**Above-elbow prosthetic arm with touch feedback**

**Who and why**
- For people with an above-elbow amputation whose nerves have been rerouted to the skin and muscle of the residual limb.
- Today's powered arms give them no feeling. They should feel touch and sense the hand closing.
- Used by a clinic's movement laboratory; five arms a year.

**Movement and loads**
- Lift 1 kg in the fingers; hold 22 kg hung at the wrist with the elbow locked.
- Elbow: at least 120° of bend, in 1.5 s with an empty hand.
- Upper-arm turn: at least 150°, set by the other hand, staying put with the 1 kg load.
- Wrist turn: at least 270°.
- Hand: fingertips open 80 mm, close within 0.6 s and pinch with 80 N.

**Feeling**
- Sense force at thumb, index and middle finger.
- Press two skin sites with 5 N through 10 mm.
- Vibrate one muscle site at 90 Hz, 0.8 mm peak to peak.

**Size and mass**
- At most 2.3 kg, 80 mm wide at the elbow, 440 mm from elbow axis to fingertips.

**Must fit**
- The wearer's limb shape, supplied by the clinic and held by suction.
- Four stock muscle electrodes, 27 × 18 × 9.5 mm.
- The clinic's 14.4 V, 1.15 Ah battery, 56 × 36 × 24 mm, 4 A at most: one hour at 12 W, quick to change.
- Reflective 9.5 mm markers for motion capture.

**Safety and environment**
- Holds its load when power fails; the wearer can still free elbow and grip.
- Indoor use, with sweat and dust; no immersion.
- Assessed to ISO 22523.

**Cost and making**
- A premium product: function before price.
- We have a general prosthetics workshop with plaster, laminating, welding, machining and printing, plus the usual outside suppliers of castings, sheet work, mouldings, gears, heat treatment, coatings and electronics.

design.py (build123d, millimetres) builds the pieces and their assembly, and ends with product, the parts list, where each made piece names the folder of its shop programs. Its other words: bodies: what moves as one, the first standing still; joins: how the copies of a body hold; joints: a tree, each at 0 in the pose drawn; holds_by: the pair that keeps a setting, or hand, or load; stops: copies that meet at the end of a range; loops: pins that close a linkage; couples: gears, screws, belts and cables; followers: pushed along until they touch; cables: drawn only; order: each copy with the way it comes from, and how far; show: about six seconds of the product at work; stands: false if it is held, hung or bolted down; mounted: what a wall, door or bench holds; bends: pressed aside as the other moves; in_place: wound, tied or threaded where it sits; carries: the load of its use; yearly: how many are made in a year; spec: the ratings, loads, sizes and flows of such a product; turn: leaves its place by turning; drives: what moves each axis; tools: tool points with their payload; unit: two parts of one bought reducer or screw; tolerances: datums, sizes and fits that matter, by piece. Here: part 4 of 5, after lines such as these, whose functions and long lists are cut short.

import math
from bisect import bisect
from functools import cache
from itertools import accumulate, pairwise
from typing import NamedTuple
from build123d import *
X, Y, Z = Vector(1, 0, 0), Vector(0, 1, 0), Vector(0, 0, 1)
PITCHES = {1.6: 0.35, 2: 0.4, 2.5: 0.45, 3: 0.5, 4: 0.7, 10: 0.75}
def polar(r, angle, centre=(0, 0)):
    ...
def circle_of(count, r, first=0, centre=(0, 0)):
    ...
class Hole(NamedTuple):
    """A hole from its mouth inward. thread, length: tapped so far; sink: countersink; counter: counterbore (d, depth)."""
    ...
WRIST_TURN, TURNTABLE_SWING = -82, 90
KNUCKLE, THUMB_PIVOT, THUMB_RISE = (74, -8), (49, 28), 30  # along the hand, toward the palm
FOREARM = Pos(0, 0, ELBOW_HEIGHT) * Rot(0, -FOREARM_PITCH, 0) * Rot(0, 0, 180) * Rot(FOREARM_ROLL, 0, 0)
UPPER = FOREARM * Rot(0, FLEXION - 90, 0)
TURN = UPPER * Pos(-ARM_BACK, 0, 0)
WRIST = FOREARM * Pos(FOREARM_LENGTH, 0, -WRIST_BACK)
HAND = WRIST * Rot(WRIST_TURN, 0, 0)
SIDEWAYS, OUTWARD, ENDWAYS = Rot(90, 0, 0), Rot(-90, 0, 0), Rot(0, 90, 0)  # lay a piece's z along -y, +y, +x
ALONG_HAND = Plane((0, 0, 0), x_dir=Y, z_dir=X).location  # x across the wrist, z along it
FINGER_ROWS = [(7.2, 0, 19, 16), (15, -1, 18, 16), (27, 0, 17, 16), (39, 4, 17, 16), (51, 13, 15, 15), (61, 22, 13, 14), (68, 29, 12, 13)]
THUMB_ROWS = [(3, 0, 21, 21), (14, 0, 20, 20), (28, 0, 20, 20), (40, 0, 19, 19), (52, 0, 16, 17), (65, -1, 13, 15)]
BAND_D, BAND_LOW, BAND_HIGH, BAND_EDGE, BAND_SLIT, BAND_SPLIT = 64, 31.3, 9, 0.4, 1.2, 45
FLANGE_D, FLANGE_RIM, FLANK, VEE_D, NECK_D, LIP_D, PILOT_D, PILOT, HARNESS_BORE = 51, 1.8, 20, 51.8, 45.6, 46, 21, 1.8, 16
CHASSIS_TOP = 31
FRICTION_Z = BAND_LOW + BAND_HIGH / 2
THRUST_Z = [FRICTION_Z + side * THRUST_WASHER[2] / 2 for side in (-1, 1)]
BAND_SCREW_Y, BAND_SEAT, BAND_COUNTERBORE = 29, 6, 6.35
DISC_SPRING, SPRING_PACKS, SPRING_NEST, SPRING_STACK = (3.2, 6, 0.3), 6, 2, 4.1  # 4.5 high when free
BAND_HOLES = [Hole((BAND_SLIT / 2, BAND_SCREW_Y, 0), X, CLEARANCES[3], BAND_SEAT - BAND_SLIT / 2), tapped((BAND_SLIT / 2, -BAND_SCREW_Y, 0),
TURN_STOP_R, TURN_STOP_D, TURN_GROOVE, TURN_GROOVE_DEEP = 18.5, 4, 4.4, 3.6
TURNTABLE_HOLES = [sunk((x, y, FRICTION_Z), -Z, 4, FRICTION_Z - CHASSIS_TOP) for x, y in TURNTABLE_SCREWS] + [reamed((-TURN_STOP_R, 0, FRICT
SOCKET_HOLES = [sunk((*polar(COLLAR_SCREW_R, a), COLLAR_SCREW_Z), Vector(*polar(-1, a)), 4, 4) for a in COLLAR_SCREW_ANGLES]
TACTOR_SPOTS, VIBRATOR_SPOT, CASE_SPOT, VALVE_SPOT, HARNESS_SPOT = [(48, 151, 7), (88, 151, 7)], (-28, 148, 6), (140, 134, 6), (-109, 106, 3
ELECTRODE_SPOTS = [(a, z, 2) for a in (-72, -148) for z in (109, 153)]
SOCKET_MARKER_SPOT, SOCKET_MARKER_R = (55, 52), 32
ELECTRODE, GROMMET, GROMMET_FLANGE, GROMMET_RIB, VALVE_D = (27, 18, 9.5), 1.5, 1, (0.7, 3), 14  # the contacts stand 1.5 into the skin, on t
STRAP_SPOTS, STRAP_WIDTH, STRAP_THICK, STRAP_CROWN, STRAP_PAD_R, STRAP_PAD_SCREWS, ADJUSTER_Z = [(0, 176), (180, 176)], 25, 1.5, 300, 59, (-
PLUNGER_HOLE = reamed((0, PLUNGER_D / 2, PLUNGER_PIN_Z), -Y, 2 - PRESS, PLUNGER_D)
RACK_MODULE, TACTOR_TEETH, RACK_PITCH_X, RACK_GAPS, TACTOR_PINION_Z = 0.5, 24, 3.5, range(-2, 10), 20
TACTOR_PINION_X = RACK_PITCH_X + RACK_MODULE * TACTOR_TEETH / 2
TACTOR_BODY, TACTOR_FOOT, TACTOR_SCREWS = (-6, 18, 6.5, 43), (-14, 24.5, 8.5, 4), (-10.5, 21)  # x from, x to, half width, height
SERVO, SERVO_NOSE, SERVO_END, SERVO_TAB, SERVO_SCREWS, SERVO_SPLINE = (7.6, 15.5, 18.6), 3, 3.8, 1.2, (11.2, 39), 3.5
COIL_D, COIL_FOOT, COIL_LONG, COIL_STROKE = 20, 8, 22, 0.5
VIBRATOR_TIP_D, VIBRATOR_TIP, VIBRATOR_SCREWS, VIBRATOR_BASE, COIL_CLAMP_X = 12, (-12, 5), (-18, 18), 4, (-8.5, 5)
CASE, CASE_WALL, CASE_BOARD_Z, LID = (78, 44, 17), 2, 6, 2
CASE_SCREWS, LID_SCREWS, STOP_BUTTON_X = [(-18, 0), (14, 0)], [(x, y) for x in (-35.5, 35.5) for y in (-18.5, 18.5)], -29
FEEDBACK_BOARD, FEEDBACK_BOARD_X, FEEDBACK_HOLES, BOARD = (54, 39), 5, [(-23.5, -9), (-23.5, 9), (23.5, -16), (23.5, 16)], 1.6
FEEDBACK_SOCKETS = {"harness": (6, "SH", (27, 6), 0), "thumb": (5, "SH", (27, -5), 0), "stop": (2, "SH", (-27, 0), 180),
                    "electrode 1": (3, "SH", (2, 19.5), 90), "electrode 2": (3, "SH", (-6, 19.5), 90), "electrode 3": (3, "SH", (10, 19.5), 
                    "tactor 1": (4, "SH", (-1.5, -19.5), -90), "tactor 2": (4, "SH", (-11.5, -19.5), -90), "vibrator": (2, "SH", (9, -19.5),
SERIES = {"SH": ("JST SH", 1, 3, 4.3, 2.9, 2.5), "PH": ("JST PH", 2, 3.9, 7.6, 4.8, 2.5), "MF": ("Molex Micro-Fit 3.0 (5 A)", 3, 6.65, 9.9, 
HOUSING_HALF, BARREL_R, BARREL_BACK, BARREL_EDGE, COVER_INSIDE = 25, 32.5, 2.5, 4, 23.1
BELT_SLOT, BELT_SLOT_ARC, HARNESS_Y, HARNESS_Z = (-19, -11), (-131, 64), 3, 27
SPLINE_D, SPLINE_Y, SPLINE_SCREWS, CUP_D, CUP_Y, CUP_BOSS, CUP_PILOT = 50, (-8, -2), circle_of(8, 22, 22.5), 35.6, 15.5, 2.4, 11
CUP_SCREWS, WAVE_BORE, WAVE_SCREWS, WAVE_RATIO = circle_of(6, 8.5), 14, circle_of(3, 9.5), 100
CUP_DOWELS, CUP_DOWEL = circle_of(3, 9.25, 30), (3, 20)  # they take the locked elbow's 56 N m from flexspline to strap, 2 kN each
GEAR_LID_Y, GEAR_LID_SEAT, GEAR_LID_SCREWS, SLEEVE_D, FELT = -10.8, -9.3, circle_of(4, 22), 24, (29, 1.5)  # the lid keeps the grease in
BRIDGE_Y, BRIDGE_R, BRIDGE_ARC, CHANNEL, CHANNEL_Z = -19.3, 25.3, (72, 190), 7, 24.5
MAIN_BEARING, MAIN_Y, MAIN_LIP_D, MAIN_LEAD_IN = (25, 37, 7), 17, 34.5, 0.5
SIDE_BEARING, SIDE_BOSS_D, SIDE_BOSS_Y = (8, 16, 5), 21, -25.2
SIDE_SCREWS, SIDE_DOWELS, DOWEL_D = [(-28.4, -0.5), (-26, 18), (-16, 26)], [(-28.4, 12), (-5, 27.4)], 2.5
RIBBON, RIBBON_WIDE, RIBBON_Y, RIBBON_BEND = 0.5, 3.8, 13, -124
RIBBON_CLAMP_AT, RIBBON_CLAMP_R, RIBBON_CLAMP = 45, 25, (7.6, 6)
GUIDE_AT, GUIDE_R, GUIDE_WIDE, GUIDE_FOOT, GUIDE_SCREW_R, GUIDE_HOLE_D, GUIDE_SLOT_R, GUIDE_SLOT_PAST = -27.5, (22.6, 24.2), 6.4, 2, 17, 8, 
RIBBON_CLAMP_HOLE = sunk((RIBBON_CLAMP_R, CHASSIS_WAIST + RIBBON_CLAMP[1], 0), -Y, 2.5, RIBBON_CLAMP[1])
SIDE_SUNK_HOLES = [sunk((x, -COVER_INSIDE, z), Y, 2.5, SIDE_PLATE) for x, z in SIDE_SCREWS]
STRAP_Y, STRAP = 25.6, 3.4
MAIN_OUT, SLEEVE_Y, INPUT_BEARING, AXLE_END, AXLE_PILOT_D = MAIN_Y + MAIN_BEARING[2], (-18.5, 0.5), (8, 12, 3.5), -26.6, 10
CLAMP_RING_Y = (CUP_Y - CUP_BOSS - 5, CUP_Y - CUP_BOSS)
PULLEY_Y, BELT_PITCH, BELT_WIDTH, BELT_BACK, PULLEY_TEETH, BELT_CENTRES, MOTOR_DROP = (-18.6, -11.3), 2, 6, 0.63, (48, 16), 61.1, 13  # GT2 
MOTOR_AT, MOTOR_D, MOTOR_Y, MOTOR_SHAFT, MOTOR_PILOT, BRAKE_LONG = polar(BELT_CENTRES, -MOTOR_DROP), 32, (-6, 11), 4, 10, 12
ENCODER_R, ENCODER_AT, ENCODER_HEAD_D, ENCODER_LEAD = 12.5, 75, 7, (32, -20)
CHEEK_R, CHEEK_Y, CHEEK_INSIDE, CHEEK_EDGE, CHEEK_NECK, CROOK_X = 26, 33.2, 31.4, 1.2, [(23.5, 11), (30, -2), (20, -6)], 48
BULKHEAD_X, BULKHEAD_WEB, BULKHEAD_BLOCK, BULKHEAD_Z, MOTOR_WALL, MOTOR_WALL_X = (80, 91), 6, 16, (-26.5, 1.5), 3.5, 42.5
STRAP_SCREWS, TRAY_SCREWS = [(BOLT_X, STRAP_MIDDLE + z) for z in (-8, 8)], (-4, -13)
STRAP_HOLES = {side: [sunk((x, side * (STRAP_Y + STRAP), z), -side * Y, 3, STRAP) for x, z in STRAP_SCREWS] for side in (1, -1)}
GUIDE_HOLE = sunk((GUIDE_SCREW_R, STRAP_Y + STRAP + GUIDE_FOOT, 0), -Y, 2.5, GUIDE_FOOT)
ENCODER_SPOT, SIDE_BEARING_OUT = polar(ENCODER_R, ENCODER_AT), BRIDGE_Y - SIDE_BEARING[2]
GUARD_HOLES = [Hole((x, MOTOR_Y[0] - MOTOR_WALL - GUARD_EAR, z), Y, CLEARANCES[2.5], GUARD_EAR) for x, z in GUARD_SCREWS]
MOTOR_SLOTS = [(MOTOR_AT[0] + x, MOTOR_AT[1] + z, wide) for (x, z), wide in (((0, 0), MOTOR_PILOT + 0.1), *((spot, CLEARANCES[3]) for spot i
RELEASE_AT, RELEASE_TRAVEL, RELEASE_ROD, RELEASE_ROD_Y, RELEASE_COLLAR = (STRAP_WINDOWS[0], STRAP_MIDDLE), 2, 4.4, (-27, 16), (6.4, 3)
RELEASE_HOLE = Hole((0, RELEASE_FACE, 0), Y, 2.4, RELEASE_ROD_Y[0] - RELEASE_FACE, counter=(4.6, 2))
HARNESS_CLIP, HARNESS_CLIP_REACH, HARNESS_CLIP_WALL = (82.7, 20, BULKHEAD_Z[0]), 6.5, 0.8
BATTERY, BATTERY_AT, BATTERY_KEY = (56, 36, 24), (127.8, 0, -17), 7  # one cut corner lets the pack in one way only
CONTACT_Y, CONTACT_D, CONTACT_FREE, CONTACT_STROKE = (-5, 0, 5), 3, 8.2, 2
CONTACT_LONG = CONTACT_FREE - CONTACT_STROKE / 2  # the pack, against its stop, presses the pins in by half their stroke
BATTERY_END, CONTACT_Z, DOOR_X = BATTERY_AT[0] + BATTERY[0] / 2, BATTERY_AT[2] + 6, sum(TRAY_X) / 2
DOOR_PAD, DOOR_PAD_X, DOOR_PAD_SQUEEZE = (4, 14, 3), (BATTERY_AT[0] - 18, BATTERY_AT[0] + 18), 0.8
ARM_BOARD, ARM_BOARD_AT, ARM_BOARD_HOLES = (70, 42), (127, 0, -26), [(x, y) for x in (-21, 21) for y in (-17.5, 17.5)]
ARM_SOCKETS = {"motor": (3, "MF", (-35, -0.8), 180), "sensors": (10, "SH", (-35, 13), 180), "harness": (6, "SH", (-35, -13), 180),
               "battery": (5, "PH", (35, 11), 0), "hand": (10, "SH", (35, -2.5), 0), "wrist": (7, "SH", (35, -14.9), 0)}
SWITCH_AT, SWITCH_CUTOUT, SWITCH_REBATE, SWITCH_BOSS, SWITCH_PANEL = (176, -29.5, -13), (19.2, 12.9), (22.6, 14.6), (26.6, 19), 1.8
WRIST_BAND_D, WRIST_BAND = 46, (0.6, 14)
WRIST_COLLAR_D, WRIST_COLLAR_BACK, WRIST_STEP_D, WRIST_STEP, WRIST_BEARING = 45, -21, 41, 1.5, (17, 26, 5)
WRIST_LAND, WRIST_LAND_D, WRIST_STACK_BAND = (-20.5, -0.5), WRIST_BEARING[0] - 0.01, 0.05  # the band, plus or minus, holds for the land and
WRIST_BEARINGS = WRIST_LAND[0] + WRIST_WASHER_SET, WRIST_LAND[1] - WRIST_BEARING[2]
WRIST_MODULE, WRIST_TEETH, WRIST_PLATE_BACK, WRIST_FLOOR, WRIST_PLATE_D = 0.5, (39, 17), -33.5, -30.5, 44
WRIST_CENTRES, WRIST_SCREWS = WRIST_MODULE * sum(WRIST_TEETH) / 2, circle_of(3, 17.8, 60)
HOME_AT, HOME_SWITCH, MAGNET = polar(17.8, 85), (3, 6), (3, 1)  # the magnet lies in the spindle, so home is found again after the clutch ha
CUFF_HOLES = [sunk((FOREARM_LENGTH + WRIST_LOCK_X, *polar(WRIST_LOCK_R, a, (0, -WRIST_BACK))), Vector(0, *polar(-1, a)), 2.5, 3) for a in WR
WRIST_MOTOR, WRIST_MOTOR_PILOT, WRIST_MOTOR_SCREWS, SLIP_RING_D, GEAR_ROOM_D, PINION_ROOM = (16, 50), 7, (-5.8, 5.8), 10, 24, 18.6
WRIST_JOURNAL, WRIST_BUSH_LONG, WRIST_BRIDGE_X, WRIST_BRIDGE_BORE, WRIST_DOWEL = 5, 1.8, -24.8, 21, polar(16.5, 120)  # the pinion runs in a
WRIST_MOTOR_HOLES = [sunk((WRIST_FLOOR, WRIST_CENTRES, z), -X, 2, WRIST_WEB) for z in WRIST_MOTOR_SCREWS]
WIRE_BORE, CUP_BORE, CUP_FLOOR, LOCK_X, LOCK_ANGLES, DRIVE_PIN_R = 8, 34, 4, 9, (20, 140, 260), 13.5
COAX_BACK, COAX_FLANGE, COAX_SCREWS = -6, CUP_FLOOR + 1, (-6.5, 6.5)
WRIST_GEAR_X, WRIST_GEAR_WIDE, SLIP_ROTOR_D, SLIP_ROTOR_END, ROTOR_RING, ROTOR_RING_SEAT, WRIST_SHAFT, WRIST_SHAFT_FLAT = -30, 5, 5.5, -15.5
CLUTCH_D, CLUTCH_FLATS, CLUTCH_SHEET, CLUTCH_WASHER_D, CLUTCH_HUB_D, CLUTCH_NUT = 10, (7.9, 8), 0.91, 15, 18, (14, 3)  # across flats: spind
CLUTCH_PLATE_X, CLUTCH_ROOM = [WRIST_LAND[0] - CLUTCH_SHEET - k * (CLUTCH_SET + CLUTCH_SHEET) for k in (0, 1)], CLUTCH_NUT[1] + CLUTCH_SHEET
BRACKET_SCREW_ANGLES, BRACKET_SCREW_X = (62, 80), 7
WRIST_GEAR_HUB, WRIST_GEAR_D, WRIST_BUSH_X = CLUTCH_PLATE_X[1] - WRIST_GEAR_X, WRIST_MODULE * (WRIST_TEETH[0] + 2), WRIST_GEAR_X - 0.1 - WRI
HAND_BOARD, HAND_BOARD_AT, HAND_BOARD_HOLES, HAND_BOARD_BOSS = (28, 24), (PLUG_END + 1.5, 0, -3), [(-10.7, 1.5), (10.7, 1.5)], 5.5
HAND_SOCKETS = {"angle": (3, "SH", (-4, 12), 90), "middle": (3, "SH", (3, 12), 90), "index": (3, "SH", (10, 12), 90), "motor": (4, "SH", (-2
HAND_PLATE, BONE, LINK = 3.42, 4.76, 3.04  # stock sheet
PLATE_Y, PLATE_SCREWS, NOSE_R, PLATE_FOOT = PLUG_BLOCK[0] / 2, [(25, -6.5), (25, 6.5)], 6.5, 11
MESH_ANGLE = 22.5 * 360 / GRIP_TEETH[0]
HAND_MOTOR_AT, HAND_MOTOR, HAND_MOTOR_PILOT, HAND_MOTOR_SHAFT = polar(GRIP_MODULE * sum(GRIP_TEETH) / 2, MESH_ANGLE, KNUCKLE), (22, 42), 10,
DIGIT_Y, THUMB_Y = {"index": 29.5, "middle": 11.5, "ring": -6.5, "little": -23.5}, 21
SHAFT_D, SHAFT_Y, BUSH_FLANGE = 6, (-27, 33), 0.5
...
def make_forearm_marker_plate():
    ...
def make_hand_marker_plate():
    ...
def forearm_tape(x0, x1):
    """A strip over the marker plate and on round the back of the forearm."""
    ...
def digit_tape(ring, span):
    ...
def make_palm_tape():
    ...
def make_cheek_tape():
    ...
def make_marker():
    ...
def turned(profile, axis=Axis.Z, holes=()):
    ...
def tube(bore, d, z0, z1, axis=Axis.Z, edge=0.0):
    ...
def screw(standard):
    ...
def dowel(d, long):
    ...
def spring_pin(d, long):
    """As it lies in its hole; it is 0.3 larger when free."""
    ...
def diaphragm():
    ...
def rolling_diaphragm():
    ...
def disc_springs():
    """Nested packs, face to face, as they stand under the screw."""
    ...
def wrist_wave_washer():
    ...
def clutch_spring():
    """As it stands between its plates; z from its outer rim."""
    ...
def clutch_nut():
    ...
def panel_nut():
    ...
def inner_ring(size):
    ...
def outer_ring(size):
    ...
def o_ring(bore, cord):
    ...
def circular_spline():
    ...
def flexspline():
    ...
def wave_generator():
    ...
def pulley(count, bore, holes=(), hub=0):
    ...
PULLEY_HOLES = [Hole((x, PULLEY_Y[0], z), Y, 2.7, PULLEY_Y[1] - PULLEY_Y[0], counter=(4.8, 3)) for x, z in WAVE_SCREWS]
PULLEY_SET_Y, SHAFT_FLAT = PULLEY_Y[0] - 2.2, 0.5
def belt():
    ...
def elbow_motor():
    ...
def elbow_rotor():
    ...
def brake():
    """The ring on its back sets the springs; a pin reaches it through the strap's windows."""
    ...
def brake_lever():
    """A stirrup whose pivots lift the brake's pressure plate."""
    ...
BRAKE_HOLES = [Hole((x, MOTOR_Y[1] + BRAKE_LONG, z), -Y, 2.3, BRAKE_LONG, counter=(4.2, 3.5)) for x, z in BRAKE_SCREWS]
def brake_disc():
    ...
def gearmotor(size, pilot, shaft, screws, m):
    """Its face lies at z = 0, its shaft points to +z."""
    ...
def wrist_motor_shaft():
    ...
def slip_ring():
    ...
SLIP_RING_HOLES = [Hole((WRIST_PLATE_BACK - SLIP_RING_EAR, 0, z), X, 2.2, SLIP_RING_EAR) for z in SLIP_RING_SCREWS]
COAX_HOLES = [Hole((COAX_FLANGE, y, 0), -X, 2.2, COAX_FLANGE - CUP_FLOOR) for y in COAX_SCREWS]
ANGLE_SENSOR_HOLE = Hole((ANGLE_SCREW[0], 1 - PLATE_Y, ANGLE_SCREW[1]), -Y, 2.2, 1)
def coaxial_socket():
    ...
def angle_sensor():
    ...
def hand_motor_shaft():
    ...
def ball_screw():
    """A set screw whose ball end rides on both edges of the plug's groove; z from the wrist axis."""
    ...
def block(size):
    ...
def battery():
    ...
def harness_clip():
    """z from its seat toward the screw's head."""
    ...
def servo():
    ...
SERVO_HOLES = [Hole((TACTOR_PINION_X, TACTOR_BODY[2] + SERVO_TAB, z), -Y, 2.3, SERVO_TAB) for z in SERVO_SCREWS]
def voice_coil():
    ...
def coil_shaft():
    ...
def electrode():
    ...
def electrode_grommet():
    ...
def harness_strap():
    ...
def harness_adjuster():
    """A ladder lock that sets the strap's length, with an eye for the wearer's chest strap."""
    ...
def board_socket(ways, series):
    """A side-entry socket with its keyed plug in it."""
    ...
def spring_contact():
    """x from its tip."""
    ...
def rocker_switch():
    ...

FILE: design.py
# ---------------------------------------------------------------- Places
def seat(frame, hole):
    """Where the screw of a hole sits."""
    return frame * Plane(Vector(hole.at) + hole.along * (hole.counter[1] if hole.counter else 0), z_dir=-hole.along).location


def seats(frame, holes):
    return [seat(frame, h) for h in holes]


def pin_in(frame, hole, long):
    return frame * Plane(Vector(hole.at) + hole.along * (hole.depth - long) / 2, z_dir=hole.along).location


def on_digit(frame, rows, s, angle, lift):
    """A place on a digit's skin, so many degrees from its palm side toward its z."""
    def skin(ahead, further):
        (plane, thick, wide), (c, d) = station(rows, s + ahead), polar(0.5, angle + further)
        return plane.from_local_coords((thick * c, wide * d))

    normal = (skin(0, 5) - skin(0, -5)).cross(skin(3, 0) - skin(-3, 0)).normalized()
    return frame * Plane(skin(0, 0) + normal * lift, z_dir=normal).location


BANDS = [TURN * Pos(0, 0, FRICTION_Z) * Rot(0, 0, BAND_SPLIT + half) for half in (0, 180)]
TACTORS, VIBRATOR, FEEDBACK = [TURN * on_socket(spot) for spot in TACTOR_SPOTS], TURN * on_socket(VIBRATOR_SPOT), TURN * on_socket(CASE_SPOT)
ELECTRODES = [TURN * on_socket(spot) * Pos(0, 0, GROMMET_FLANGE) for spot in ELECTRODE_SPOTS]
BAND_SPRINGS = [b * Pos(BAND_SEAT, BAND_SCREW_Y, 0) * ENDWAYS for b in BANDS]
TACTOR_PINIONS = [t * Pos(TACTOR_PINION_X, 0, TACTOR_PINION_Z) * OUTWARD for t in TACTORS]
MOTOR, ARM_BOARD_PLACE = FOREARM * Pos(MOTOR_AT[0], 0, MOTOR_AT[1]), FOREARM * Pos(ARM_BOARD_AT) * Rot(180, 0, 0)
RIBBON_CLAMP_PLACE, GUIDE, RELEASE = UPPER * Rot(0, -RIBBON_CLAMP_AT, 0), FOREARM * Rot(0, -GUIDE_AT, 0), FOREARM * Pos(RELEASE_AT[0], 0, RELEASE_AT[1])
HARNESS_CLIP_PLACE = FOREARM * Pos(HARNESS_CLIP) * Rot(180, 0, 0)
HAND_BOARD_PLACE = HAND * Pos(HAND_BOARD_AT) * ALONG_HAND
SOCKET_PLACES = {name: (board * mouth(socket), socket[:2]) for board, table, lead in ((FEEDBACK * FEEDBACK_PLACE, FEEDBACK_SOCKETS, ""), (ARM_BOARD_PLACE, ARM_SOCKETS, "arm "), (HAND_BOARD_PLACE, HAND_SOCKETS, "hand "))
                 for name, socket in ((lead + n, s) for n, s in table.items())}
WRIST_GEAR_PLACE, WRIST_MOTOR_PLACE = HAND * Pos(WRIST_GEAR_X, 0, 0) * ALONG_HAND, WRIST * Pos(WRIST_PLATE_BACK, WRIST_CENTRES, 0) * ALONG_HAND
WRIST_PINION_TURN = 180 + 180 / WRIST_TEETH[1] - WRIST_TURN * WRIST_TEETH[0] / WRIST_TEETH[1]  # in mesh with the gear
WRIST_SHAFT_PLACE = WRIST_MOTOR_PLACE * Rot(0, 0, (WRIST_PINION_TURN + 180 / WRIST_TEETH[1]) % (360 / WRIST_TEETH[1]) - 180 / WRIST_TEETH[1])
WRIST_PINION_PLACE = WRIST_SHAFT_PLACE * Pos(0, 0, WRIST_GEAR_X - WRIST_PLATE_BACK)
digit_at = lambda y: HAND * Pos(KNUCKLE[0], y, KNUCKLE[1]) * SIDEWAYS
DIGITS, SECTOR = {name: digit_at(y) for name, y in DIGIT_Y.items()}, digit_at(THUMB_Y)
THUMB = HAND * Pos(THUMB_PIVOT[0], THUMB_Y, THUMB_PIVOT[1]) * SIDEWAYS * Rot(0, 0, THUMB_RISE)
HAND_MOTOR_PLACE = HAND * Pos(HAND_MOTOR_AT[0], PLATE_Y, HAND_MOTOR_AT[1]) * OUTWARD
HAND_SHAFT_PLACE = HAND_MOTOR_PLACE * Rot(0, 0, 180 - MESH_ANGLE)
GRIP_PINION_PLACE = HAND_SHAFT_PLACE * Pos(0, 0, GRIP_PINION_Y - PLATE_Y)
LINK_PLACE = HAND * Plane((SECTOR_PIN[0], THUMB_Y + BONE / 2 + LINK_GAP, SECTOR_PIN[1]), x_dir=(THUMB_PIN[0] - SECTOR_PIN[0], 0, THUMB_PIN[1] - SECTOR_PIN[1]), z_dir=Y).location
bush_at = lambda spot, side: HAND * Pos(spot[0], side * PLATE_FACE, spot[1]) * (OUTWARD if side > 0 else SIDEWAYS)
PINION_BEARING_PLACE = HAND * Pos(HAND_MOTOR_AT[0], PINION_BRIDGE_Y[0], HAND_MOTOR_AT[1]) * OUTWARD
GAUGES = [frame * gauge_plane(*gauge).location for frame, gauge in ((DIGITS["index"], FINGER_GAUGE), (DIGITS["middle"], FINGER_GAUGE), (THUMB, THUMB_GAUGE))]
CHEEK = FOREARM * Pos(0, CHEEK_Y, 0) * Rot(0, -CHEEK_CABLE_LEAN, 0)
CLIP, BRACKET, ARM_PLATE = THUMB * CLIP_PLACE, HAND * BRACKET_PLACE, FOREARM * ARM_PLATE_PLACE
JAWS = [BRACKET * Pos(x, sum(BRACKET_Y) / 2, BRACKET_TOP + JAW[2]) * Rot(0, flip, 0) for x in JAW_X for flip in (180, 0)] + [FEEDBACK * jaw for jaw in RELIEF_JAWS]
SOCKET_MARKER = TURN * upright(SOCKET_MARKER_SPOT, SOCKET_MARKER_R)
MARKERS = ([SOCKET_MARKER * Pos(0, 0, 2)] + [ARM_PLATE * Pos(x, ARM_PLATE_OUT, z) * OUTWARD for x, z in ARM_MARKERS] + [HAND * Pos(x, y, HAND_PLATE_Z) * Rot(180, 0, 0) for x, y in HAND_MARKERS]
           + [on_digit(DIGITS["index"], FINGER_ROWS, FINGER_MARKER, 200, -0.4), on_digit(THUMB, THUMB_ROWS, THUMB_MARKER, -5, -0.1)])
down = lambda frame, spots, z: [frame * Pos(*spot, z) for spot in spots]

# Screws: standard, body, places. All that go into metal are set with medium thread lock.
SCREWS = {
    "Band screw": ("ISO4762 M3x16", "socket", [stack * Pos(0, 0, SPRING_STACK) for stack in BAND_SPRINGS]),
    "Collar screw": ("ISO10642 M4x8", "socket", seats(TURN, SOCKET_HOLES)),
    "Tactor screw": ("TAPPING 2.2x9.5", "socket", [t * Pos(x, 0, TACTOR_FOOT[3]) for t in TACTORS for x in TACTOR_SCREWS]),
    "Servo screw": ("TAPPING 2.2x6.5", "socket", [seat(t, h) for t in TACTORS for h in SERVO_HOLES]),
    "Vibrator screw": ("TAPPING 2.2x9.5", "socket", [VIBRATOR * Pos(x, 0, VIBRATOR_BASE) for x in VIBRATOR_SCREWS]),
    "Coil clamp screw": ("TAPPING 2.2x13", "socket", [VIBRATOR * Pos(COIL_CLAMP_X[1], COIL_D / 2 + 6.5, COIL_FOOT + 8.5) * ENDWAYS]),
    "Case screw": ("TAPPING 2.2x6.5", "socket", down(FEEDBACK, CASE_SCREWS, CASE_WALL)),
    "Feedback board screw": ("TAPPING 2.2x6.5", "socket", down(FEEDBACK * FEEDBACK_PLACE, FEEDBACK_HOLES, BOARD)),
    "Lid screw": ("TAPPING 2.2x6.5", "socket", down(FEEDBACK, LID_SCREWS, CASE[2] + LID)),
    "Relief screw": ("TAPPING 2.2x13", "socket", [seat(jaw, JAW_HOLE) for jaw in JAWS[4:]]),
    "Harness screw": ("TAPPING 2.9x9.5", "socket", [TURN * upright(spot, STRAP_PAD_R + STRAP_THICK) * Pos(0, y, 0) for spot in STRAP_SPOTS for y in STRAP_PAD_SCREWS]),
    "Turntable screw": ("ISO10642 M4x10", "elbow housing", seats(TURN, TURNTABLE_HOLES[:4])),
    "Spline screw": ("ISO4762 M3x12", "elbow housing", [UPPER * Pos(x, SPLINE_Y[0], z) * SIDEWAYS for x, z in SPLINE_SCREWS]),
    "Gear lid screw": ("ISO7380 M3x6", "elbow housing", [UPPER * Pos(x, GEAR_LID_SEAT, z) * SIDEWAYS for x, z in GEAR_LID_SCREWS]),
    "Side plate screw": ("ISO10642 M2.5x8", "elbow housing", seats(UPPER, SIDE_SUNK_HOLES)),
    "Ribbon clamp screw": ("ISO10642 M2.5x10", "elbow housing", [seat(RIBBON_CLAMP_PLACE, RIBBON_CLAMP_HOLE)]),
    "Outer cover screw": ("ISO10642 M2.5x6", "elbow housing", seats(UPPER, COVER_HOLES[1])),
    "Inner cover screw": ("ISO10642 M2.5x5", "elbow housing", seats(UPPER, COVER_HOLES[-1])),
    "Pulley screw": ("ISO4762 M2.5x12", "wave generator", seats(FOREARM, PULLEY_HOLES)),
    "Pulley set screw": ("ISO4026 M2x4", "elbow rotor", [MOTOR * Pos(MOTOR_SHAFT / 2 - SHAFT_FLAT + 4, PULLEY_SET_Y, 0) * ENDWAYS]),
    "Flexspline screw": ("ISO7380 M4x20", "forearm", [FOREARM * Pos(x, STRAP_Y + STRAP, z) * OUTWARD for x, z in CUP_SCREWS]),
    "Axle screw": ("ISO7380 M3x8", "forearm", [FOREARM * Pos(0, -STRAP_Y - STRAP, 0) * SIDEWAYS]),
    "Outer strap screw": ("ISO10642 M3x8", "forearm", seats(FOREARM, STRAP_HOLES[1])),
    "Inner strap screw": ("ISO10642 M3x8", "forearm", seats(FOREARM, STRAP_HOLES[-1])),
    "Motor screw": ("ISO7380 M3x8", "forearm", [FOREARM * Pos(x, MOTOR_Y[0] - MOTOR_WALL, z) * SIDEWAYS for x, z, _ in MOTOR_SLOTS[1:]]),
    "Brake screw": ("ISO4762 M2x12", "forearm", seats(MOTOR, BRAKE_HOLES)),
    "Guard screw": ("ISO4762 M2.5x8", "forearm", seats(FOREARM, GUARD_HOLES)),
    "Ribbon guide screw": ("ISO10642 M2.5x5", "forearm", [seat(GUIDE, GUIDE_HOLE)]),
    "Release screw": ("TAPPING 2.2x9.5", "release", [seat(RELEASE, RELEASE_HOLE)]),
    "Harness clip screw": ("ISO4762 M2.5x6", "forearm", [HARNESS_CLIP_PLACE * Pos(0, 0, HARNESS_CLIP_WALL)]),
    "Tray screw": ("TAPPING 2.9x13", "forearm", [FOREARM * Pos(BULKHEAD_X[1] - BULKHEAD_WEB, 1, z) * Rot(0, -90, 0) for z in TRAY_SCREWS]),
    "Arm board screw": ("TAPPING 2.2x6.5", "forearm", down(ARM_BOARD_PLACE, ARM_BOARD_HOLES, BOARD)),
    "Shell screw": ("ISO10642 M3x12", "forearm", seats(FOREARM, SHELL_HOLES)),
    "Wrist plate screw": ("ISO4762 M2.5x16", "forearm", [WRIST * Pos(WRIST_PLATE_BACK, y, z) * Rot(0, -90, 0) for y, z in WRIST_SCREWS]),
    "Wrist motor screw": ("ISO10642 M2x6", "forearm", seats(WRIST, WRIST_MOTOR_HOLES)),
    "Slip ring screw": ("ISO4762 M2x4", "forearm", seats(WRIST, SLIP_RING_HOLES)),
    "Cuff screw": ("ISO10642 M2.5x8", "forearm", seats(FOREARM, CUFF_HOLES)),
    "Coaxial socket screw": ("ISO4762 M2x4", "hand", seats(HAND, COAX_HOLES)),
    "Hand board screw": ("ISO4762 M2.5x6", "hand", down(HAND_BOARD_PLACE, HAND_BOARD_HOLES, BOARD)),
    "Drive plate screw": ("ISO10642 M3x8", "hand", seats(HAND, PLATE_HOLES[1][:2])),
    "Hand plate screw": ("ISO10642 M3x8", "hand", seats(HAND, PLATE_HOLES[-1][:2])),
    "Hand motor screw": ("ISO10642 M2.5x8", "hand", seats(HAND, DRIVE_PLATE_HOLES[-3:])),
    "Pinion bridge screw": ("ISO10642 M2.5x16", "hand", seats(HAND, PINION_SCREW_HOLES)),
    "Thumb axle screw": ("ISO7380 M4x8", "hand", [HAND * Pos(THUMB_PIVOT[0], PLATE_Y, THUMB_PIVOT[1]) * SIDEWAYS]),
    "Angle sensor screw": ("ISO4762 M2x4", "hand", seats(HAND, [ANGLE_SENSOR_HOLE])),
    "Bracket screw": ("ISO4762 M2.5x8", "hand", [HAND * Rot(a - 90, 0, 0) * Pos(BRACKET_SCREW_X, 0, BRACKET_SEAT_R) for a in BRACKET_SCREW_ANGLES]),
    "Jaw screw": ("TAPPING 2.2x19", "hand", seats(JAWS[1], [JAW_HOLE]) + seats(JAWS[3], [JAW_HOLE])),
    "Clip screw": ("ISO4762 M2x4", "thumb", [CLIP * Pos(CLIP_EYE, CONNECTOR_D / 2 + 4, CLIP_WIDE / 2) * OUTWARD]),
}
LOCK_SCREWS = [HAND * Pos(LOCK_X, 0, 0) * Rot(a - 90, 0, 0) for a in LOCK_ANGLES]
BONE_PINS = [pin_in(frame, BONE_HOLES[1], 12) for frame in DIGITS.values()]


def fitted(name):
    return placed(SCREWS[name][2], screw(SCREWS[name][0]))


def placed(places, piece):
    return [place * piece for place in places]


def sockets(ways, series):
    return placed([place for place, kind in SOCKET_PLACES.values() if kind == (ways, series)], board_socket(ways, series))


if __name__ == "__main__":
    assembly = Compound(children=[
        TURN * make_socket(),  # Socket-1
        TURN * make_socket_collar(),  # Socket collar-1
        *placed(BANDS, make_friction_band()),  # Friction band
        *placed(BAND_SPRINGS, disc_springs()),  # Band disc springs
        *placed(ELECTRODES, electrode()),  # Electrode
        *placed(ELECTRODES, electrode_grommet()),  # Electrode grommet
        TURN * on_socket(VALVE_SPOT) * turned([(0, -6), (VALVE_D, -6, 0.5), (VALVE_D, 0), (VALVE_D + 5, 0), (VALVE_D + 5, 3, 1), (8, 3), (8, 5, 0.5), (0, 5)]),  # Suction valve-1
        TURN * harness_strap(),  # Harness strap-1
        *placed([TURN * Pos(side * (STRAP_PAD_R + STRAP_THICK / 2), 0, ADJUSTER_Z) for side in (1, -1)], harness_adjuster()),  # Harness adjuster
        *placed(TACTORS, make_tactor_housing()),  # Tactor housing
        *placed(TACTORS, make_tactor_plunger()),  # Tactor plunger
        *placed([pin_in(t, PLUNGER_HOLE, 12) for t in TACTORS], dowel(2, 12)),  # Plunger pin
        *placed(TACTORS, rolling_diaphragm()),  # Tactor diaphragm
        *placed(TACTOR_PINIONS, make_tactor_pinion()),  # Tactor pinion
        *placed(TACTORS, servo()),  # Tactor servo
        *placed(TACTOR_PINIONS, turned([(0, -2), (SERVO_SPLINE + 0.04, -2, 0.2), (SERVO_SPLINE + 0.04, SERVO_NOSE + 4.95), (0, SERVO_NOSE + 4.95)])),  # Servo spline
        VIBRATOR * make_vibrator_bracket(),  # Vibrator bracket-1
        VIBRATOR * voice_coil(),  # Voice coil-1
        VIBRATOR * coil_shaft(),  # Voice coil shaft-1
        VIBRATOR * make_vibrator_tip(),  # Vibrator tip-1
        VIBRATOR * diaphragm(),  # Vibrator diaphragm-1
        FEEDBACK * make_feedback_case(),  # Feedback case-1
        FEEDBACK * Pos(0, 0, CASE[2]) * make_feedback_lid(),  # Feedback lid-1
        FEEDBACK * FEEDBACK_PLACE * make_feedback_board(),  # Feedback board-1
        FEEDBACK * Pos(STOP_BUTTON_X, 0, CASE[2] + LID) * turned([(0, -7.5), (10, -7.5, 0.5), (10, 0), (13, 0), (13, 1.5), (8, 1.5), (8, 4), (16, 4), (16, 7, 1.5), (0, 7)]),  # Stop button-1
        FEEDBACK * Pos(STOP_BUTTON_X, 0, CASE[2]) * panel_nut(),  # Stop button nut-1
        TURN * make_turntable(),  # Turntable-1
        TURN * Pos(0, 0, THRUST_Z[0]) * make_thrust_washer(),  # Thrust washer-1
        TURN * Pos(0, 0, FRICTION_Z - PILOT) * make_pilot_bush(),  # Pilot bush-1
        TURN * Pos(-TURN_STOP_R, 0, CHASSIS_TOP) * dowel(TURN_STOP_D, 8),  # Turntable stop pin-1
        UPPER * make_elbow_chassis(),  # Elbow chassis-1
        UPPER * make_elbow_side_plate(),  # Elbow side plate-1
        *placed([UPPER * Pos(x, BRIDGE_Y - 3.5, z) * OUTWARD for x, z in SIDE_DOWELS], dowel(DOWEL_D, 8)),  # Side plate dowel
        RIBBON_CLAMP_PLACE * make_ribbon_clamp(),  # Ribbon clamp-1
        GUIDE * make_ribbon_guide(),  # Ribbon guide-1
        UPPER * make_outer_elbow_cover(),  # Outer elbow cover-1
        UPPER * make_inner_elbow_cover(),  # Inner elbow cover-1
        UPPER * circular_spline(),  # Circular spline-1
        UPPER * make_gear_lid(),  # Gear lid-1
        UPPER * tube(SLEEVE_D - 0.2, FELT[0], GEAR_LID_Y, GEAR_LID_Y + FELT[1], Axis.Y),  # Felt ring-1
        UPPER * Pos(0, MAIN_Y, 0) * OUTWARD * outer_ring(MAIN_BEARING),  # Main bearing outer ring-1
        UPPER * Pos(0, BRIDGE_Y, 0) * SIDEWAYS * outer_ring(SIDE_BEARING),  # Side bearing outer ring-1
        UPPER * tube(SIDE_BOSS_D + 0.05, 2 * ENCODER_R + 4, SIDE_BOSS_Y + 0.3, -COVER_INSIDE, Axis.Y),  # Elbow encoder ring-1
        FOREARM * make_elbow_axle(),  # Elbow axle-1
        FOREARM * Pos(0, MAIN_Y, 0) * OUTWARD * inner_ring(MAIN_BEARING),  # Main bearing inner ring-1
        FOREARM * Pos(0, BRIDGE_Y, 0) * SIDEWAYS * inner_ring(SIDE_BEARING),  # Side bearing inner ring-1
        FOREARM * flexspline(),  # Flexspline-1
        FOREARM * make_clamp_ring(),  # Clamp ring-1

        *placed([FOREARM * Pos(x, CLAMP_RING_Y[0] + 0.5, z) * OUTWARD for x, z in CUP_DOWELS], dowel(*CUP_DOWEL)),  # Flexspline dowel
        FOREARM * wave_generator(),  # Wave generator-1
        FOREARM * make_input_sleeve(),  # Input sleeve-1
        *placed([FOREARM * Pos(0, y, 0) * OUTWARD for y in (SLEEVE_Y[0], SLEEVE_Y[1] - INPUT_BEARING[2])], outer_ring(INPUT_BEARING)),  # Input bearing outer ring
        *placed([FOREARM * Pos(0, y, 0) * OUTWARD for y in (SLEEVE_Y[0], SLEEVE_Y[1] - INPUT_BEARING[2])], inner_ring(INPUT_BEARING)),  # Input bearing inner ring
        FOREARM * make_bearing_spacer(),  # Bearing spacer-1
        FOREARM * make_bearing_shim(),  # Bearing shim-1
        FOREARM * pulley(PULLEY_TEETH[0], WAVE_BORE, PULLEY_HOLES),  # Large pulley-1
        FOREARM * belt(),  # Elbow belt-1
        FOREARM * make_belt_guard(),  # Belt guard-1
        MOTOR * pulley(PULLEY_TEETH[1], MOTOR_SHAFT, [Hole((0, PULLEY_SET_Y, 0), X, 2, 7)], 4.4),  # Small pulley-1
        MOTOR * elbow_motor(),  # Elbow motor-1
        MOTOR * elbow_rotor(),  # Elbow rotor-1
        MOTOR * brake(),  # Elbow brake-1
        MOTOR * brake_disc(),  # Elbow brake disc-1
        MOTOR * brake_lever(),  # Elbow brake lever-1
        RELEASE * make_release_rod(),  # Release rod-1
        RELEASE * make_release_button(),  # Release button-1
        FOREARM * make_outer_strap(),  # Outer strap-1
        FOREARM * make_inner_strap(),  # Inner strap-1
        FOREARM * Pos(ENCODER_SPOT[0], 0, ENCODER_SPOT[1]) * tube(0, ENCODER_HEAD_D - 0.1, -STRAP_Y - STRAP, -STRAP_Y, Axis.Y),  # Elbow encoder head-1
        *placed([FOREARM * Pos(0, y, 0) for y in (STRAP_Y, 0.2 - CHEEK_INSIDE)], make_cheek_rim()),  # Cheek rim
        FOREARM * make_motor_bracket(),  # Motor bracket-1
        HARNESS_CLIP_PLACE * harness_clip(),  # Harness clip-1
        FOREARM * make_battery_tray(),  # Battery tray-1
        ARM_BOARD_PLACE * make_arm_board(),  # Arm board-1
        FOREARM * Pos(BATTERY_AT) * battery(),  # Battery-1
        *placed([FOREARM * Pos(BATTERY_END, y, CONTACT_Z) for y in CONTACT_Y], spring_contact()),  # Battery contact
        FOREARM * make_forearm_shell(),  # Forearm shell-1
        FOREARM * make_battery_door(),  # Battery door-1
        *placed([FOREARM * Pos(x, 0, BATTERY_AT[2] + BATTERY[2] - DOOR_PAD_SQUEEZE) for x in DOOR_PAD_X], block(DOOR_PAD)),  # Door pad
        FOREARM * Pos(SWITCH_AT) * SIDEWAYS * rocker_switch(),  # Power switch-1
        *sockets(2, "SH"),  # Two way plug
        *sockets(3, "SH"),  # Three way plug
        *sockets(4, "SH"),  # Four way plug
        *sockets(5, "SH"),  # Five way plug
        *sockets(6, "SH"),  # Six way plug
        *sockets(7, "SH"),  # Seven way plug
        *sockets(10, "SH"),  # Ten way plug
        *sockets(3, "MF"),  # Motor plug
        *sockets(5, "PH"),  # Battery plug
        WRIST * make_wrist_collar(),  # Wrist collar-1
        WRIST * make_wrist_motor_plate(),  # Wrist motor plate-1
        WRIST * Pos(WRIST_BUSH_X, WRIST_CENTRES, 0) * ENDWAYS * make_wrist_bush(),  # Wrist bush-1
        WRIST * make_wrist_bridge(),  # Wrist bridge-1
        WRIST * Pos(WRIST_BRIDGE_X - 3, *WRIST_DOWEL) * ENDWAYS * dowel(2, 6),  # Wrist dowel-1
        WRIST * Pos(0, *HOME_AT) * tube(0, HOME_SWITCH[0], -HOME_SWITCH[1], 0, Axis.X),  # Home sensor-1
        HAND * Pos(WRIST_BAND[0], *HOME_AT) * ENDWAYS * tube(0, MAGNET[0], 0, MAGNET[1]),  # Home magnet-1
        *placed([WRIST * Pos(x, 0, 0) * ENDWAYS for x in WRIST_BEARINGS], outer_ring(WRIST_BEARING)),  # Wrist bearing outer ring
        *placed([WRIST * Pos(x, 0, 0) * ENDWAYS for x in WRIST_BEARINGS], inner_ring(WRIST_BEARING)),  # Wrist bearing inner ring
        WRIST_MOTOR_PLACE * gearmotor(WRIST_MOTOR, WRIST_MOTOR_PILOT, WRIST_SHAFT, [(0, z) for z in WRIST_MOTOR_SCREWS], 2),  # Wrist gearmotor-1
        WRIST_SHAFT_PLACE * wrist_motor_shaft(),  # Wrist motor shaft-1
        WRIST_PINION_PLACE * make_wrist_pinion(),  # Wrist pinion-1
        WRIST * slip_ring(),  # Slip ring-1
        WRIST * tube(0, SLIP_ROTOR_D - 0.06, -46.95, SLIP_ROTOR_END, Axis.X),  # Slip ring rotor-1
        WRIST * Pos(ROTOR_RING_SEAT + ROTOR_RING / 2, 0, 0) * ENDWAYS * o_ring(5, ROTOR_RING),  # Rotor drive ring-1
        WRIST_GEAR_PLACE * make_wrist_gear(),  # Wrist gear-1
        HAND * make_wrist_spindle(),  # Wrist spindle-1
        HAND * Pos(WRIST_LAND[0], 0, 0) * ALONG_HAND * wrist_wave_washer(),  # Wrist wave washer-1
        *placed([HAND * Pos(x, 0, 0) * ALONG_HAND for x in CLUTCH_PLATE_X], make_clutch_plate()),  # Clutch plate
        HAND * Pos(CLUTCH_PLATE_X[1] + CLUTCH_SHEET, 0, 0) * ALONG_HAND * clutch_spring(),  # Clutch disc spring-1
        WRIST_GEAR_PLACE * Pos(0, 0, CLUTCH_NUT[1]) * make_clutch_washer(),  # Clutch washer-1
        WRIST_GEAR_PLACE * clutch_nut(),  # Clutch nut-1
        HAND * Pos(CUP_FLOOR - 3.2, 0, -DRIVE_PIN_R) * ENDWAYS * dowel(3, 6),  # Drive pin-1
        HAND * coaxial_socket(),  # Coaxial socket-1
        HAND * turned([(0, -2.5), (4.9, -2.5, 0.5), (4.9, COAX_FLANGE + 0.2), (WIRE_BORE - 0.06, COAX_FLANGE + 0.2, 0.3), (WIRE_BORE - 0.06, HAND_BOARD_AT[0]), (0, HAND_BOARD_AT[0])], Axis.X),  # Coaxial plug-1
        HAND_BOARD_PLACE * make_hand_board(),  # Hand board-1
        *placed(LOCK_SCREWS, ball_screw()),  # Lock screw
        HAND * make_hand_plug(),  # Hand plug-1
        HAND * make_drive_plate(),  # Drive plate-1
        HAND * make_hand_side_plate(),  # Hand side plate-1
        *placed([bush_at(KNUCKLE, side) for side in (1, -1)], make_finger_bush()),  # Finger bush
        *placed([HAND * Pos(x, -STOP_PIN[1] / 2, z) * OUTWARD for x, z in STOP_PINS], dowel(*STOP_PIN)),  # Grip stop pin
        HAND * angle_sensor(),  # Grip angle sensor-1
        HAND * Pos(KNUCKLE[0], 0, KNUCKLE[1]) * tube(SHAFT_D - 0.07, ANGLE_ROTOR_D, *ANGLE_SENSOR_Y, Axis.Y),  # Grip angle rotor-1
        bush_at(HAND_MOTOR_AT, 1) * make_pinion_bush(),  # Pinion bush-1
        HAND * make_pinion_bridge(),  # Pinion bridge-1
        *placed([bush_at(spot, 1) * Pos(0, 0, -HAND_PLATE) for spot in PINION_DOWELS], dowel(DOWEL_D, 14)),  # Pinion bridge dowel
        PINION_BEARING_PLACE * outer_ring(PINION_BEARING),  # Pinion bearing outer ring-1
        PINION_BEARING_PLACE * inner_ring(PINION_BEARING),  # Pinion bearing inner ring-1
        HAND_MOTOR_PLACE * gearmotor(HAND_MOTOR, HAND_MOTOR_PILOT, HAND_MOTOR_SHAFT, circle_of(3, 8.5, 60), 2.5),  # Hand gearmotor-1
        HAND_SHAFT_PLACE * hand_motor_shaft(),  # Hand motor shaft-1
        GRIP_PINION_PLACE * make_grip_pinion(),  # Grip pinion-1
        pin_in(GRIP_PINION_PLACE, GRIP_PINION_HOLE, 10) * spring_pin(2, 10),  # Pinion pin-1
        digit_at(0) * make_finger_shaft(),  # Finger shaft-1
        SECTOR * make_finger_sector(),  # Finger sector-1
        pin_in(digit_at(0), SHAFT_HOLES[-1], 12) * dowel(DOWEL_D, 12),  # Sector pin-1
        *placed([DIGITS["index"], DIGITS["middle"]], make_finger_bone()),  # Finger bone
        *placed([DIGITS["index"], DIGITS["middle"]], make_finger_cover()),  # Finger cover
        *placed([DIGITS["ring"], DIGITS["little"]], make_stub_bone()),  # Stub bone
        DIGITS["ring"] * make_ring_finger_cover(),  # Ring finger cover-1
        DIGITS["little"] * make_little_finger_cover(),  # Little finger cover-1
        *placed(BONE_PINS, dowel(2, 12)),  # Bone pin
        LINK_PLACE * make_thumb_link(),  # Thumb link-1
        *placed([HAND * Pos(x, THUMB_Y + BONE / 2, z) * OUTWARD for x, z in (SECTOR_PIN, THUMB_PIN)], make_link_pin()),  # Link pin
        THUMB * make_thumb_bone(),  # Thumb bone-1
        THUMB * make_thumb_cover(),  # Thumb cover-1
        THUMB * Pos(0, 0, THUMB_Y - PLATE_FACE - THUMB_PLAY) * make_thumb_bush(),  # Thumb bush-1
        bush_at(THUMB_PIVOT, 1) * make_thumb_axle(),  # Thumb axle-1
        *placed(GAUGES, block(GAUGE)),  # Force sensor
        digit_at(KNUCKLE_Y) * make_knuckle_cover(),  # Knuckle cover-1
        HAND * make_palm_cover(),  # Palm cover-1
        CLIP * make_thumb_clip(),  # Thumb clip-1
        CLIP * Pos(CLIP_EYE, 0, 0) * turned([(0, -6), (3.6, -6), (CONNECTOR_D - 0.02, -2), (CONNECTOR_D - 0.02, CLIP_WIDE + 1, 0.5), (0, CLIP_WIDE + 1)]),  # Thumb connector-1
        BRACKET * make_cable_bracket(),  # Cable bracket-1
        *placed(JAWS, make_cable_jaw()),  # Cable jaw
        ARM_PLATE * make_forearm_marker_plate(),  # Forearm marker plate-1
        HAND * make_hand_marker_plate(),  # Hand marker plate-1
        SOCKET_MARKER * tube(0, 11.5, 0, 2, edge=0),  # Marker base-1
        *placed(MARKERS, make_marker()),  # Marker
        FOREARM * forearm_tape(*ARM_TAPES[0]),  # Narrow forearm tape-1
        FOREARM * forearm_tape(*ARM_TAPES[1]),  # Wide forearm tape-1
        CHEEK * make_cheek_tape(),  # Cheek tape-1
        HAND * make_palm_tape(),  # Palm tape-1
        digit_at((DIGIT_Y["index"] + DIGIT_Y["middle"]) / 2) * digit_tape(pair_ring, FINGER_TAPE),  # Finger tape-1
        THUMB * digit_tape(lambda s: digit_ring(THUMB_ROWS, s), THUMB_TAPE),  # Thumb tape-1
        *fitted("Band screw"),  # Band screw
        *fitted("Collar screw"),  # Collar screw
        *fitted("Tactor screw"),  # Tactor screw
        *fitted("Servo screw"),  # Servo screw
        *fitted("Vibrator screw"),  # Vibrator screw
        *fitted("Coil clamp screw"),  # Coil clamp screw
        *fitted("Case screw"),  # Case screw
        *fitted("Feedback board screw"),  # Feedback board screw
        *fitted("Lid screw"),  # Lid screw
        *fitted("Relief screw"),  # Relief screw
        *fitted("Harness screw"),  # Harness screw
        *fitted("Turntable screw"),  # Turntable screw
        *fitted("Spline screw"),  # Spline screw
        *fitted("Gear lid screw"),  # Gear lid screw
        *fitted("Side plate screw"),  # Side plate screw
        *fitted("Ribbon clamp screw"),  # Ribbon clamp screw
        *fitted("Outer cover screw"),  # Outer cover screw
        *fitted("Inner cover screw"),  # Inner cover screw
        *fitted("Pulley screw"),  # Pulley screw
        *fitted("Pulley set screw"),  # Pulley set screw
        *fitted("Flexspline screw"),  # Flexspline screw
        *fitted("Axle screw"),  # Axle screw
        *fitted("Outer strap screw"),  # Outer strap screw
        *fitted("Inner strap screw"),  # Inner strap screw
        *fitted("Motor screw"),  # Motor screw
        *fitted("Brake screw"),  # Brake screw
        *fitted("Guard screw"),  # Guard screw
        *fitted("Ribbon guide screw"),  # Ribbon guide screw
        *fitted("Release screw"),  # Release screw
        *fitted("Harness clip screw"),  # Harness clip screw
        *fitted("Tray screw"),  # Tray screw
        *fitted("Arm board screw"),  # Arm board screw
        *fitted("Shell screw"),  # Shell screw
        *fitted("Wrist plate screw"),  # Wrist plate screw
        *fitted("Wrist motor screw"),  # Wrist motor screw
        *fitted("Slip ring screw"),  # Slip ring screw
        *fitted("Cuff screw"),  # Cuff screw
        *fitted("Coaxial socket screw"),  # Coaxial socket screw
        *fitted("Hand board screw"),  # Hand board screw
        *fitted("Drive plate screw"),  # Drive plate screw
        *fitted("Hand plate screw"),  # Hand plate screw
        *fitted("Hand motor screw"),  # Hand motor screw
        *fitted("Pinion bridge screw"),  # Pinion bridge screw
        *fitted("Thumb axle screw"),  # Thumb axle screw
        *fitted("Angle sensor screw"),  # Angle sensor screw
        *fitted("Bracket screw"),  # Bracket screw
        *fitted("Jaw screw"),  # Jaw screw
        *fitted("Clip screw"),  # Clip screw
    ])


# ---------------------------------------------------------------- Product
def at(frame, x=0.0, y=0.0, z=0.0):
    return [round(v, 3) for v in (frame * Pos(x, y, z)).position]


def way(frame, x, y=None, z=None):
    return [round(v, 5) for v in ((frame * Pos(x if y is None else (x, y, z))).position - frame.position).normalized()]


def copies(name, *numbers):
    """Copies by their numbers; all screws of a name, or else the first."""
    return [f"{name}-{k}" for k in numbers or range(1, len(SCREWS[name][2]) + 1 if name in SCREWS else 2)]


def firsts(*names):
    return [f"{name}-1" for name in names]


def screws_of(body):
    return [copy for name, (_, on, _) in SCREWS.items() if on == body for copy in copies(name)]


def put(what, frame=None, direction=Z, travel=40):
    what = [what] if isinstance(what, str) else what
    return {"put": what, "from": way(frame, direction), "travel": travel} if frame else {"put": what}


def led(what, frame, *moves):
    """Put in by several straight moves, given from its place outward."""
    return {**put(what), "path": [[round(move.length * v, 3) for v in way(frame, move)] for move in moves]}


def screwed(name, *numbers):
    return [put(f"{name}-{k}", place, Z, 25) for k, place in enumerate(SCREWS[name][2], 1) if k in numbers or not numbers]


def group(name, *steps):
    return {"group": name, "steps": [s for step in steps for s in (step if isinstance(step, list) else [step])]}


def made(folder, material, finish, **more):
    return {"folder": folder, "material": material, "finish": finish, **more}


def bought(name, material, finish, grams, *threads):
    return {"bought": name, "material": material, "finish": finish, "grams": grams, **({"threads": list(threads)} if threads else {})}


def thread(m, start, end, male=False):
    return {"male": male, "d": m, "pitch": PITCHES[m], "from": list(start), "to": list(end)}


def threads(holes):
    return [thread(h.thread, h.at, Vector(h.at) + h.along * h.length) for h in holes if h.thread]


def lead(d, finish, *stations):
    return {"d": d, "finish": finish, "through": [[body, at(frame, *point), way(frame, *heading)] for body, frame, point, heading in stations]}


def plug(name, body, leaving=False, aside=0):
    """The end of a lead in a board's plug."""
    place, kind = SOCKET_PLACES[name]
    return body, place, (SERIES[kind[1]][-1], aside, socket_size(*kind)[2] / 2), (1 if leaving else -1, 0, 0)


def contact(k):
    return "forearm", FOREARM, (BATTERY_END + CONTACT_LONG, CONTACT_Y[k], CONTACT_Z), (1, 0, 0)


def in_forearm(*stations):
    return [("forearm", FOREARM, point, heading) for point, heading in stations]


def in_hand(*stations):
    return [("hand", HAND, point, heading) for point, heading in stations]


def over_board(name):
    """A lead's last bend, down into its plug on the hand board."""
    body, place, (x, y, z), _ = end = plug("hand " + name, "hand")
    return (body, place, (x + 3.6, y, z + 3.6), (0, 0, -1)), end


def round_socket(angle, z, r, heading):
    return "socket", TURN * Rot(0, 0, angle), (r, 0, z), heading


def round_elbow(body, r, angle, sense):
    (x, z), (u, w) = polar(r, angle), polar(sense, angle + 90)
    return body, UPPER, (x, RIBBON_Y, z), (u, 0, w)


def under_bridge(spot, heading, down=0.0, lift=1.4):
    return "socket", TURN * on_socket(spot), (down, 0, lift), (0, heading, 0)


JACKET_ENDS = ("elbow housing", UPPER, (8, HARNESS_Y, HARNESS_Z), (1, 0, 0)), ("forearm", FOREARM, (68, 13.5, -32.5), (1, 0, 0.3))
PLUG_NAMES = {(2, "SH"): "Two way plug", (3, "SH"): "Three way plug", (4, "SH"): "Four way plug", (5, "SH"): "Five way plug", (6, "SH"): "Six way plug", (7, "SH"): "Seven way plug",
              (10, "SH"): "Ten way plug", (3, "MF"): "Motor plug", (5, "PH"): "Battery plug"}
PLUGS = {name: f"{PLUG_NAMES[kind]}-{[n for n, (_, k) in SOCKET_PLACES.items() if k == kind].index(name) + 1}" for name, (_, kind) in SOCKET_PLACES.items()}
FEEDBACK_PLUGS, ARM_PLUGS, HAND_PLUGS = ([PLUGS[board + name] for name in table] for board, table in (("", FEEDBACK_SOCKETS), ("arm ", ARM_SOCKETS), ("hand ", HAND_SOCKETS)))
TAN, SKIN, BLACK, WHITE, ALLOY, STEEL = "#c8a178 plastic", "#c49a74 rubber", "#1c1a22 plastic", "#e6e6e4 fabric", "anodised aluminium", "stainless steel"
GEAR_SET = "strain wave reducer, size 14, 100:1, high-torque cup type component set (CSG-14-100)"
ELBOW_MOTOR = "flat brushless motor 32 x 17 with Hall sensors, 14.4 V 20 W, 30 mNm, shaft at both ends"
BRAKE = "spring-applied brake 32 x 12 with hand release lever, adjustable 0.1 to 0.2 N m, 12 V 3 W"
SLIP_RING, COIL = "capsule slip ring, 10 ways, 1 A each", "voice coil actuator 20 x 22 on flexures, 5 V 2 W, 3 N"
WRIST_DRIVE = "DC gear motor 16 x 46, 231:1, 14.4 V 3 W, 0.5 N m, with backlock, encoder and suppression"
HAND_DRIVE = "DC gear motor 22 x 42, two-speed, with backlock, slip clutch and suppression, 14.4 V 12 W, 3 N m"
HARNESS = "shoulder harness, polyester webbing 25 mm, with two adjusters and eyes for a chest strap"
SERVO_NAME, ANGLE_SENSOR, TAPE_NAME = "micro servo 5 V, 0.08 N m, with potentiometer", "hollow-shaft position sensor 13 mm, push-on for a 6 mm shaft, 10 kohm", "surgical tape 25 mm"
OVERMOULDED = {"index": ("Finger bone-1", "Finger cover-1", "Force sensor-1"), "middle": ("Finger bone-2", "Finger cover-2", "Force sensor-2"), "ring": ("Stub bone-1", "Ring finger cover-1"),
               "little": ("Stub bone-2", "Little finger cover-1"), "thumb": ("Thumb bone-1", "Thumb cover-1", "Force sensor-3")}
PINCH = at(DIGITS["index"], *FINGER_PAD, 0)

product = {
    "name": "Above-elbow prosthetic arm with touch feedback",
    "yearly": 5,
    "pieces": {
        "Socket": made("socket", "PA12", "#b4cfdf plastic"),
        "Socket collar": made("socket_collar", "aluminium 6061-T6", ALLOY),
        "Friction band": made("friction_band", "brass C360", "brass", threads=threads(BAND_HOLES)),
        "Tactor housing": made("tactor_housing", "PA12", "white plastic"),
        "Tactor plunger": made("tactor_plunger", "aluminium 6061-T6", ALLOY),
        "Tactor pinion": made("tactor_pinion", "acetal (POM)", "white plastic"),
        "Vibrator bracket": made("vibrator_bracket", "PA12", "white plastic"),
        "Vibrator tip": made("vibrator_tip", "acetal (POM)", "white plastic"),
        "Feedback case": made("feedback_case", "PA12", BLACK),
        "Feedback lid": made("feedback_lid", "PA12", BLACK),
        "Feedback board": made("feedback_board", "FR4", "green"),
        "Turntable": made("turntable", "aluminium 7075-T6", ALLOY),
        "Thrust washer": made("thrust_washer", "phosphor bronze", "bronze"),
        "Pilot bush": made("pilot_bush", "phosphor bronze", "bronze"),
        "Elbow chassis": made("elbow_chassis", "aluminium 7075-T6", ALLOY),
        "Elbow side plate": made("elbow_side_plate", "aluminium 7075-T6", ALLOY),
        "Outer elbow cover": made("outer_elbow_cover", "PA12", TAN),
        "Inner elbow cover": made("inner_elbow_cover", "PA12", TAN),
        "Elbow axle": made("elbow_axle", "stainless steel 303", STEEL),
        "Clamp ring": made("clamp_ring", "stainless steel 303", STEEL),
        "Input sleeve": made("input_sleeve", "aluminium 7075-T6", "aluminium"),
        "Bearing spacer": made("bearing_spacer", "stainless steel 303", STEEL),
        "Bearing shim": made("bearing_shim", "stainless steel 303", STEEL),
        "Gear lid": made("gear_lid", "PA12", BLACK),
        "Belt guard": made("belt_guard", "PA12", TAN),
        "Ribbon clamp": made("ribbon_clamp", "PA12", BLACK),
        "Ribbon guide": made("ribbon_guide", "PA12", BLACK),
        "Release rod": made("release_rod", "PA12", BLACK),
        "Release button": made("release_button", "PA12", TAN),
        "Outer strap": made("outer_strap", "aluminium 7075-T6", ALLOY),
        "Inner strap": made("inner_strap", "aluminium 7075-T6", ALLOY),
        "Cheek rim": made("cheek_rim", "PA12", TAN),
        "Motor bracket": made("motor_bracket", "aluminium 6061-T6", ALLOY),
        "Battery tray": made("battery_tray", "PA12", BLACK),
        "Arm board": made("arm_board", "FR4", "green"),
        "Forearm shell": made("forearm_shell", "PA12", TAN),
        "Battery door": made("battery_door", "PA12", TAN),
        "Wrist collar": made("wrist_collar", "aluminium 6061-T6", "black anodised aluminium"),
        "Wrist motor plate": made("wrist_motor_plate", "aluminium 6061-T6", "aluminium"),
        "Wrist bridge": made("wrist_bridge", "phosphor bronze", "bronze"),
        "Wrist bush": made("wrist_bush", "phosphor bronze", "bronze"),
        "Wrist pinion": made("wrist_pinion", "alloy steel 42CrMo4", "blackened steel"),
        "Wrist gear": made("wrist_gear", "phosphor bronze", "bronze"),
        "Wrist spindle": made("wrist_spindle", "aluminium 7075-T6", "polished aluminium", threads=[thread(CLUTCH_D, (WRIST_GEAR_X, 0, 0), (WRIST_GEAR_X + CLUTCH_ROOM, 0, 0), True)]),
        "Clutch plate": made("clutch_plate", "stainless spring steel 301", STEEL),
        "Clutch washer": made("clutch_washer", "stainless spring steel 301", STEEL),
        "Hand plug": made("hand_plug", "aluminium 7075-T6", ALLOY),
        "Hand board": made("hand_board", "FR4", "green"),
        "Drive plate": made("drive_plate", "aluminium 7075-T6", "aluminium"),
        "Hand side plate": made("hand_side_plate", "aluminium 7075-T6", "aluminium"),
        "Grip pinion": made("grip_pinion", "case-hardening steel 16MnCr5", "blackened steel"),
        "Pinion bridge": made("pinion_bridge", "aluminium 7075-T6", "aluminium"),
        "Pinion bush": made("pinion_bush", "phosphor bronze", "bronze"),
        "Finger bush": made("finger_bush", "phosphor bronze", "bronze"),
        "Thumb bush": made("thumb_bush", "phosphor bronze", "bronze"),
        "Finger shaft": made("finger_shaft", "alloy steel 42CrMo4", "blackened steel"),
        "Finger sector": made("finger_sector", "case-hardening steel 16MnCr5", "blackened steel"),
        "Finger bone": made("finger_bone", "aluminium 7075-T6", "aluminium"),
        "Stub bone": made("stub_bone", "aluminium 7075-T6", "aluminium"),
        "Thumb bone": made("thumb_bone", "aluminium 7075-T6", "aluminium"),
        "Thumb link": made("thumb_link", "phosphor bronze", "bronze"),
        "Link pin": made("link_pin", "stainless steel 304", STEEL, set=True),
        "Thumb axle": made("thumb_axle", "alloy steel 42CrMo4", "blackened steel"),
        "Finger cover": made("finger_cover", "rubber EPDM", SKIN),

        "Ring finger cover": made("ring_finger_cover", "rubber EPDM", SKIN),
        "Little finger cover": made("little_finger_cover", "rubber EPDM", SKIN),
        "Thumb cover": made("thumb_cover", "rubber EPDM", SKIN),
        "Palm cover": made("palm_cover", "rubber EPDM", SKIN),
        "Knuckle cover": made("knuckle_cover", "PA12", "#c49a74 plastic"),
        "Thumb clip": made("thumb_clip", "aluminium 6061-T6", "polished aluminium"),
        "Cable bracket": made("cable_bracket", "PA12", BLACK),
        "Cable jaw": made("cable_jaw", "aluminium 6061-T6", "polished aluminium"),
        "Forearm marker plate": made("forearm_marker_plate", "PA12", BLACK),
        "Hand marker plate": made("hand_marker_plate", "PA12", BLACK),
        "Electrode": bought("myoelectric electrode with amplifier, 27 x 18 x 9.5, 5 V", "ABS", "dark grey plastic", 4.5),
        "Suction valve": bought("one-way socket valve, 14 mm", "PC", "grey plastic", 3),
        "Electrode grommet": bought("sealing suspension for a 27 x 18 suction socket electrode", "TPU", "grey rubber", 1),
        "Harness strap": bought(HARNESS, "fabric", "#d8d4c8 fabric", 12),
        "Harness adjuster": bought(HARNESS, "acetal (POM)", "white plastic", 3),
        "Band disc springs": bought("stack of 12 disc springs DIN 2093 6 x 3.2 x 0.3, six packs of two, 4.5 free", "spring steel", "blackened steel", 0.6),
        "Tactor diaphragm": bought("double-beaded rolling diaphragm 11.4 x 8, 12 stroke, 0.2 thick", "silicone", "grey rubber", 0.2),
        "Vibrator diaphragm": bought("beaded top-hat diaphragm 13 x 12, 0.2 thick", "rubber NBR", "black rubber", 0.4),
        "Tactor servo": bought(SERVO_NAME, "PA6", BLACK, 4.3),
        "Servo spline": bought(SERVO_NAME, "brass C360", "brass", 0.5),
        "Voice coil": bought(COIL, "mild steel S235", "zinc steel", 32),
        "Voice coil shaft": bought(COIL, "stainless steel 304", STEEL, 5, thread(3, (0, 0, VIBRATOR_TIP[1]), (0, 0, VIBRATOR_TIP[1] - 6), True)),
        "Stop button": bought("latching stop button, 10 mm, normally closed, 30 V 1 A", "PA6", "red plastic", 4, thread(10, (0, 0, 0), (0, 0, -7), True)),
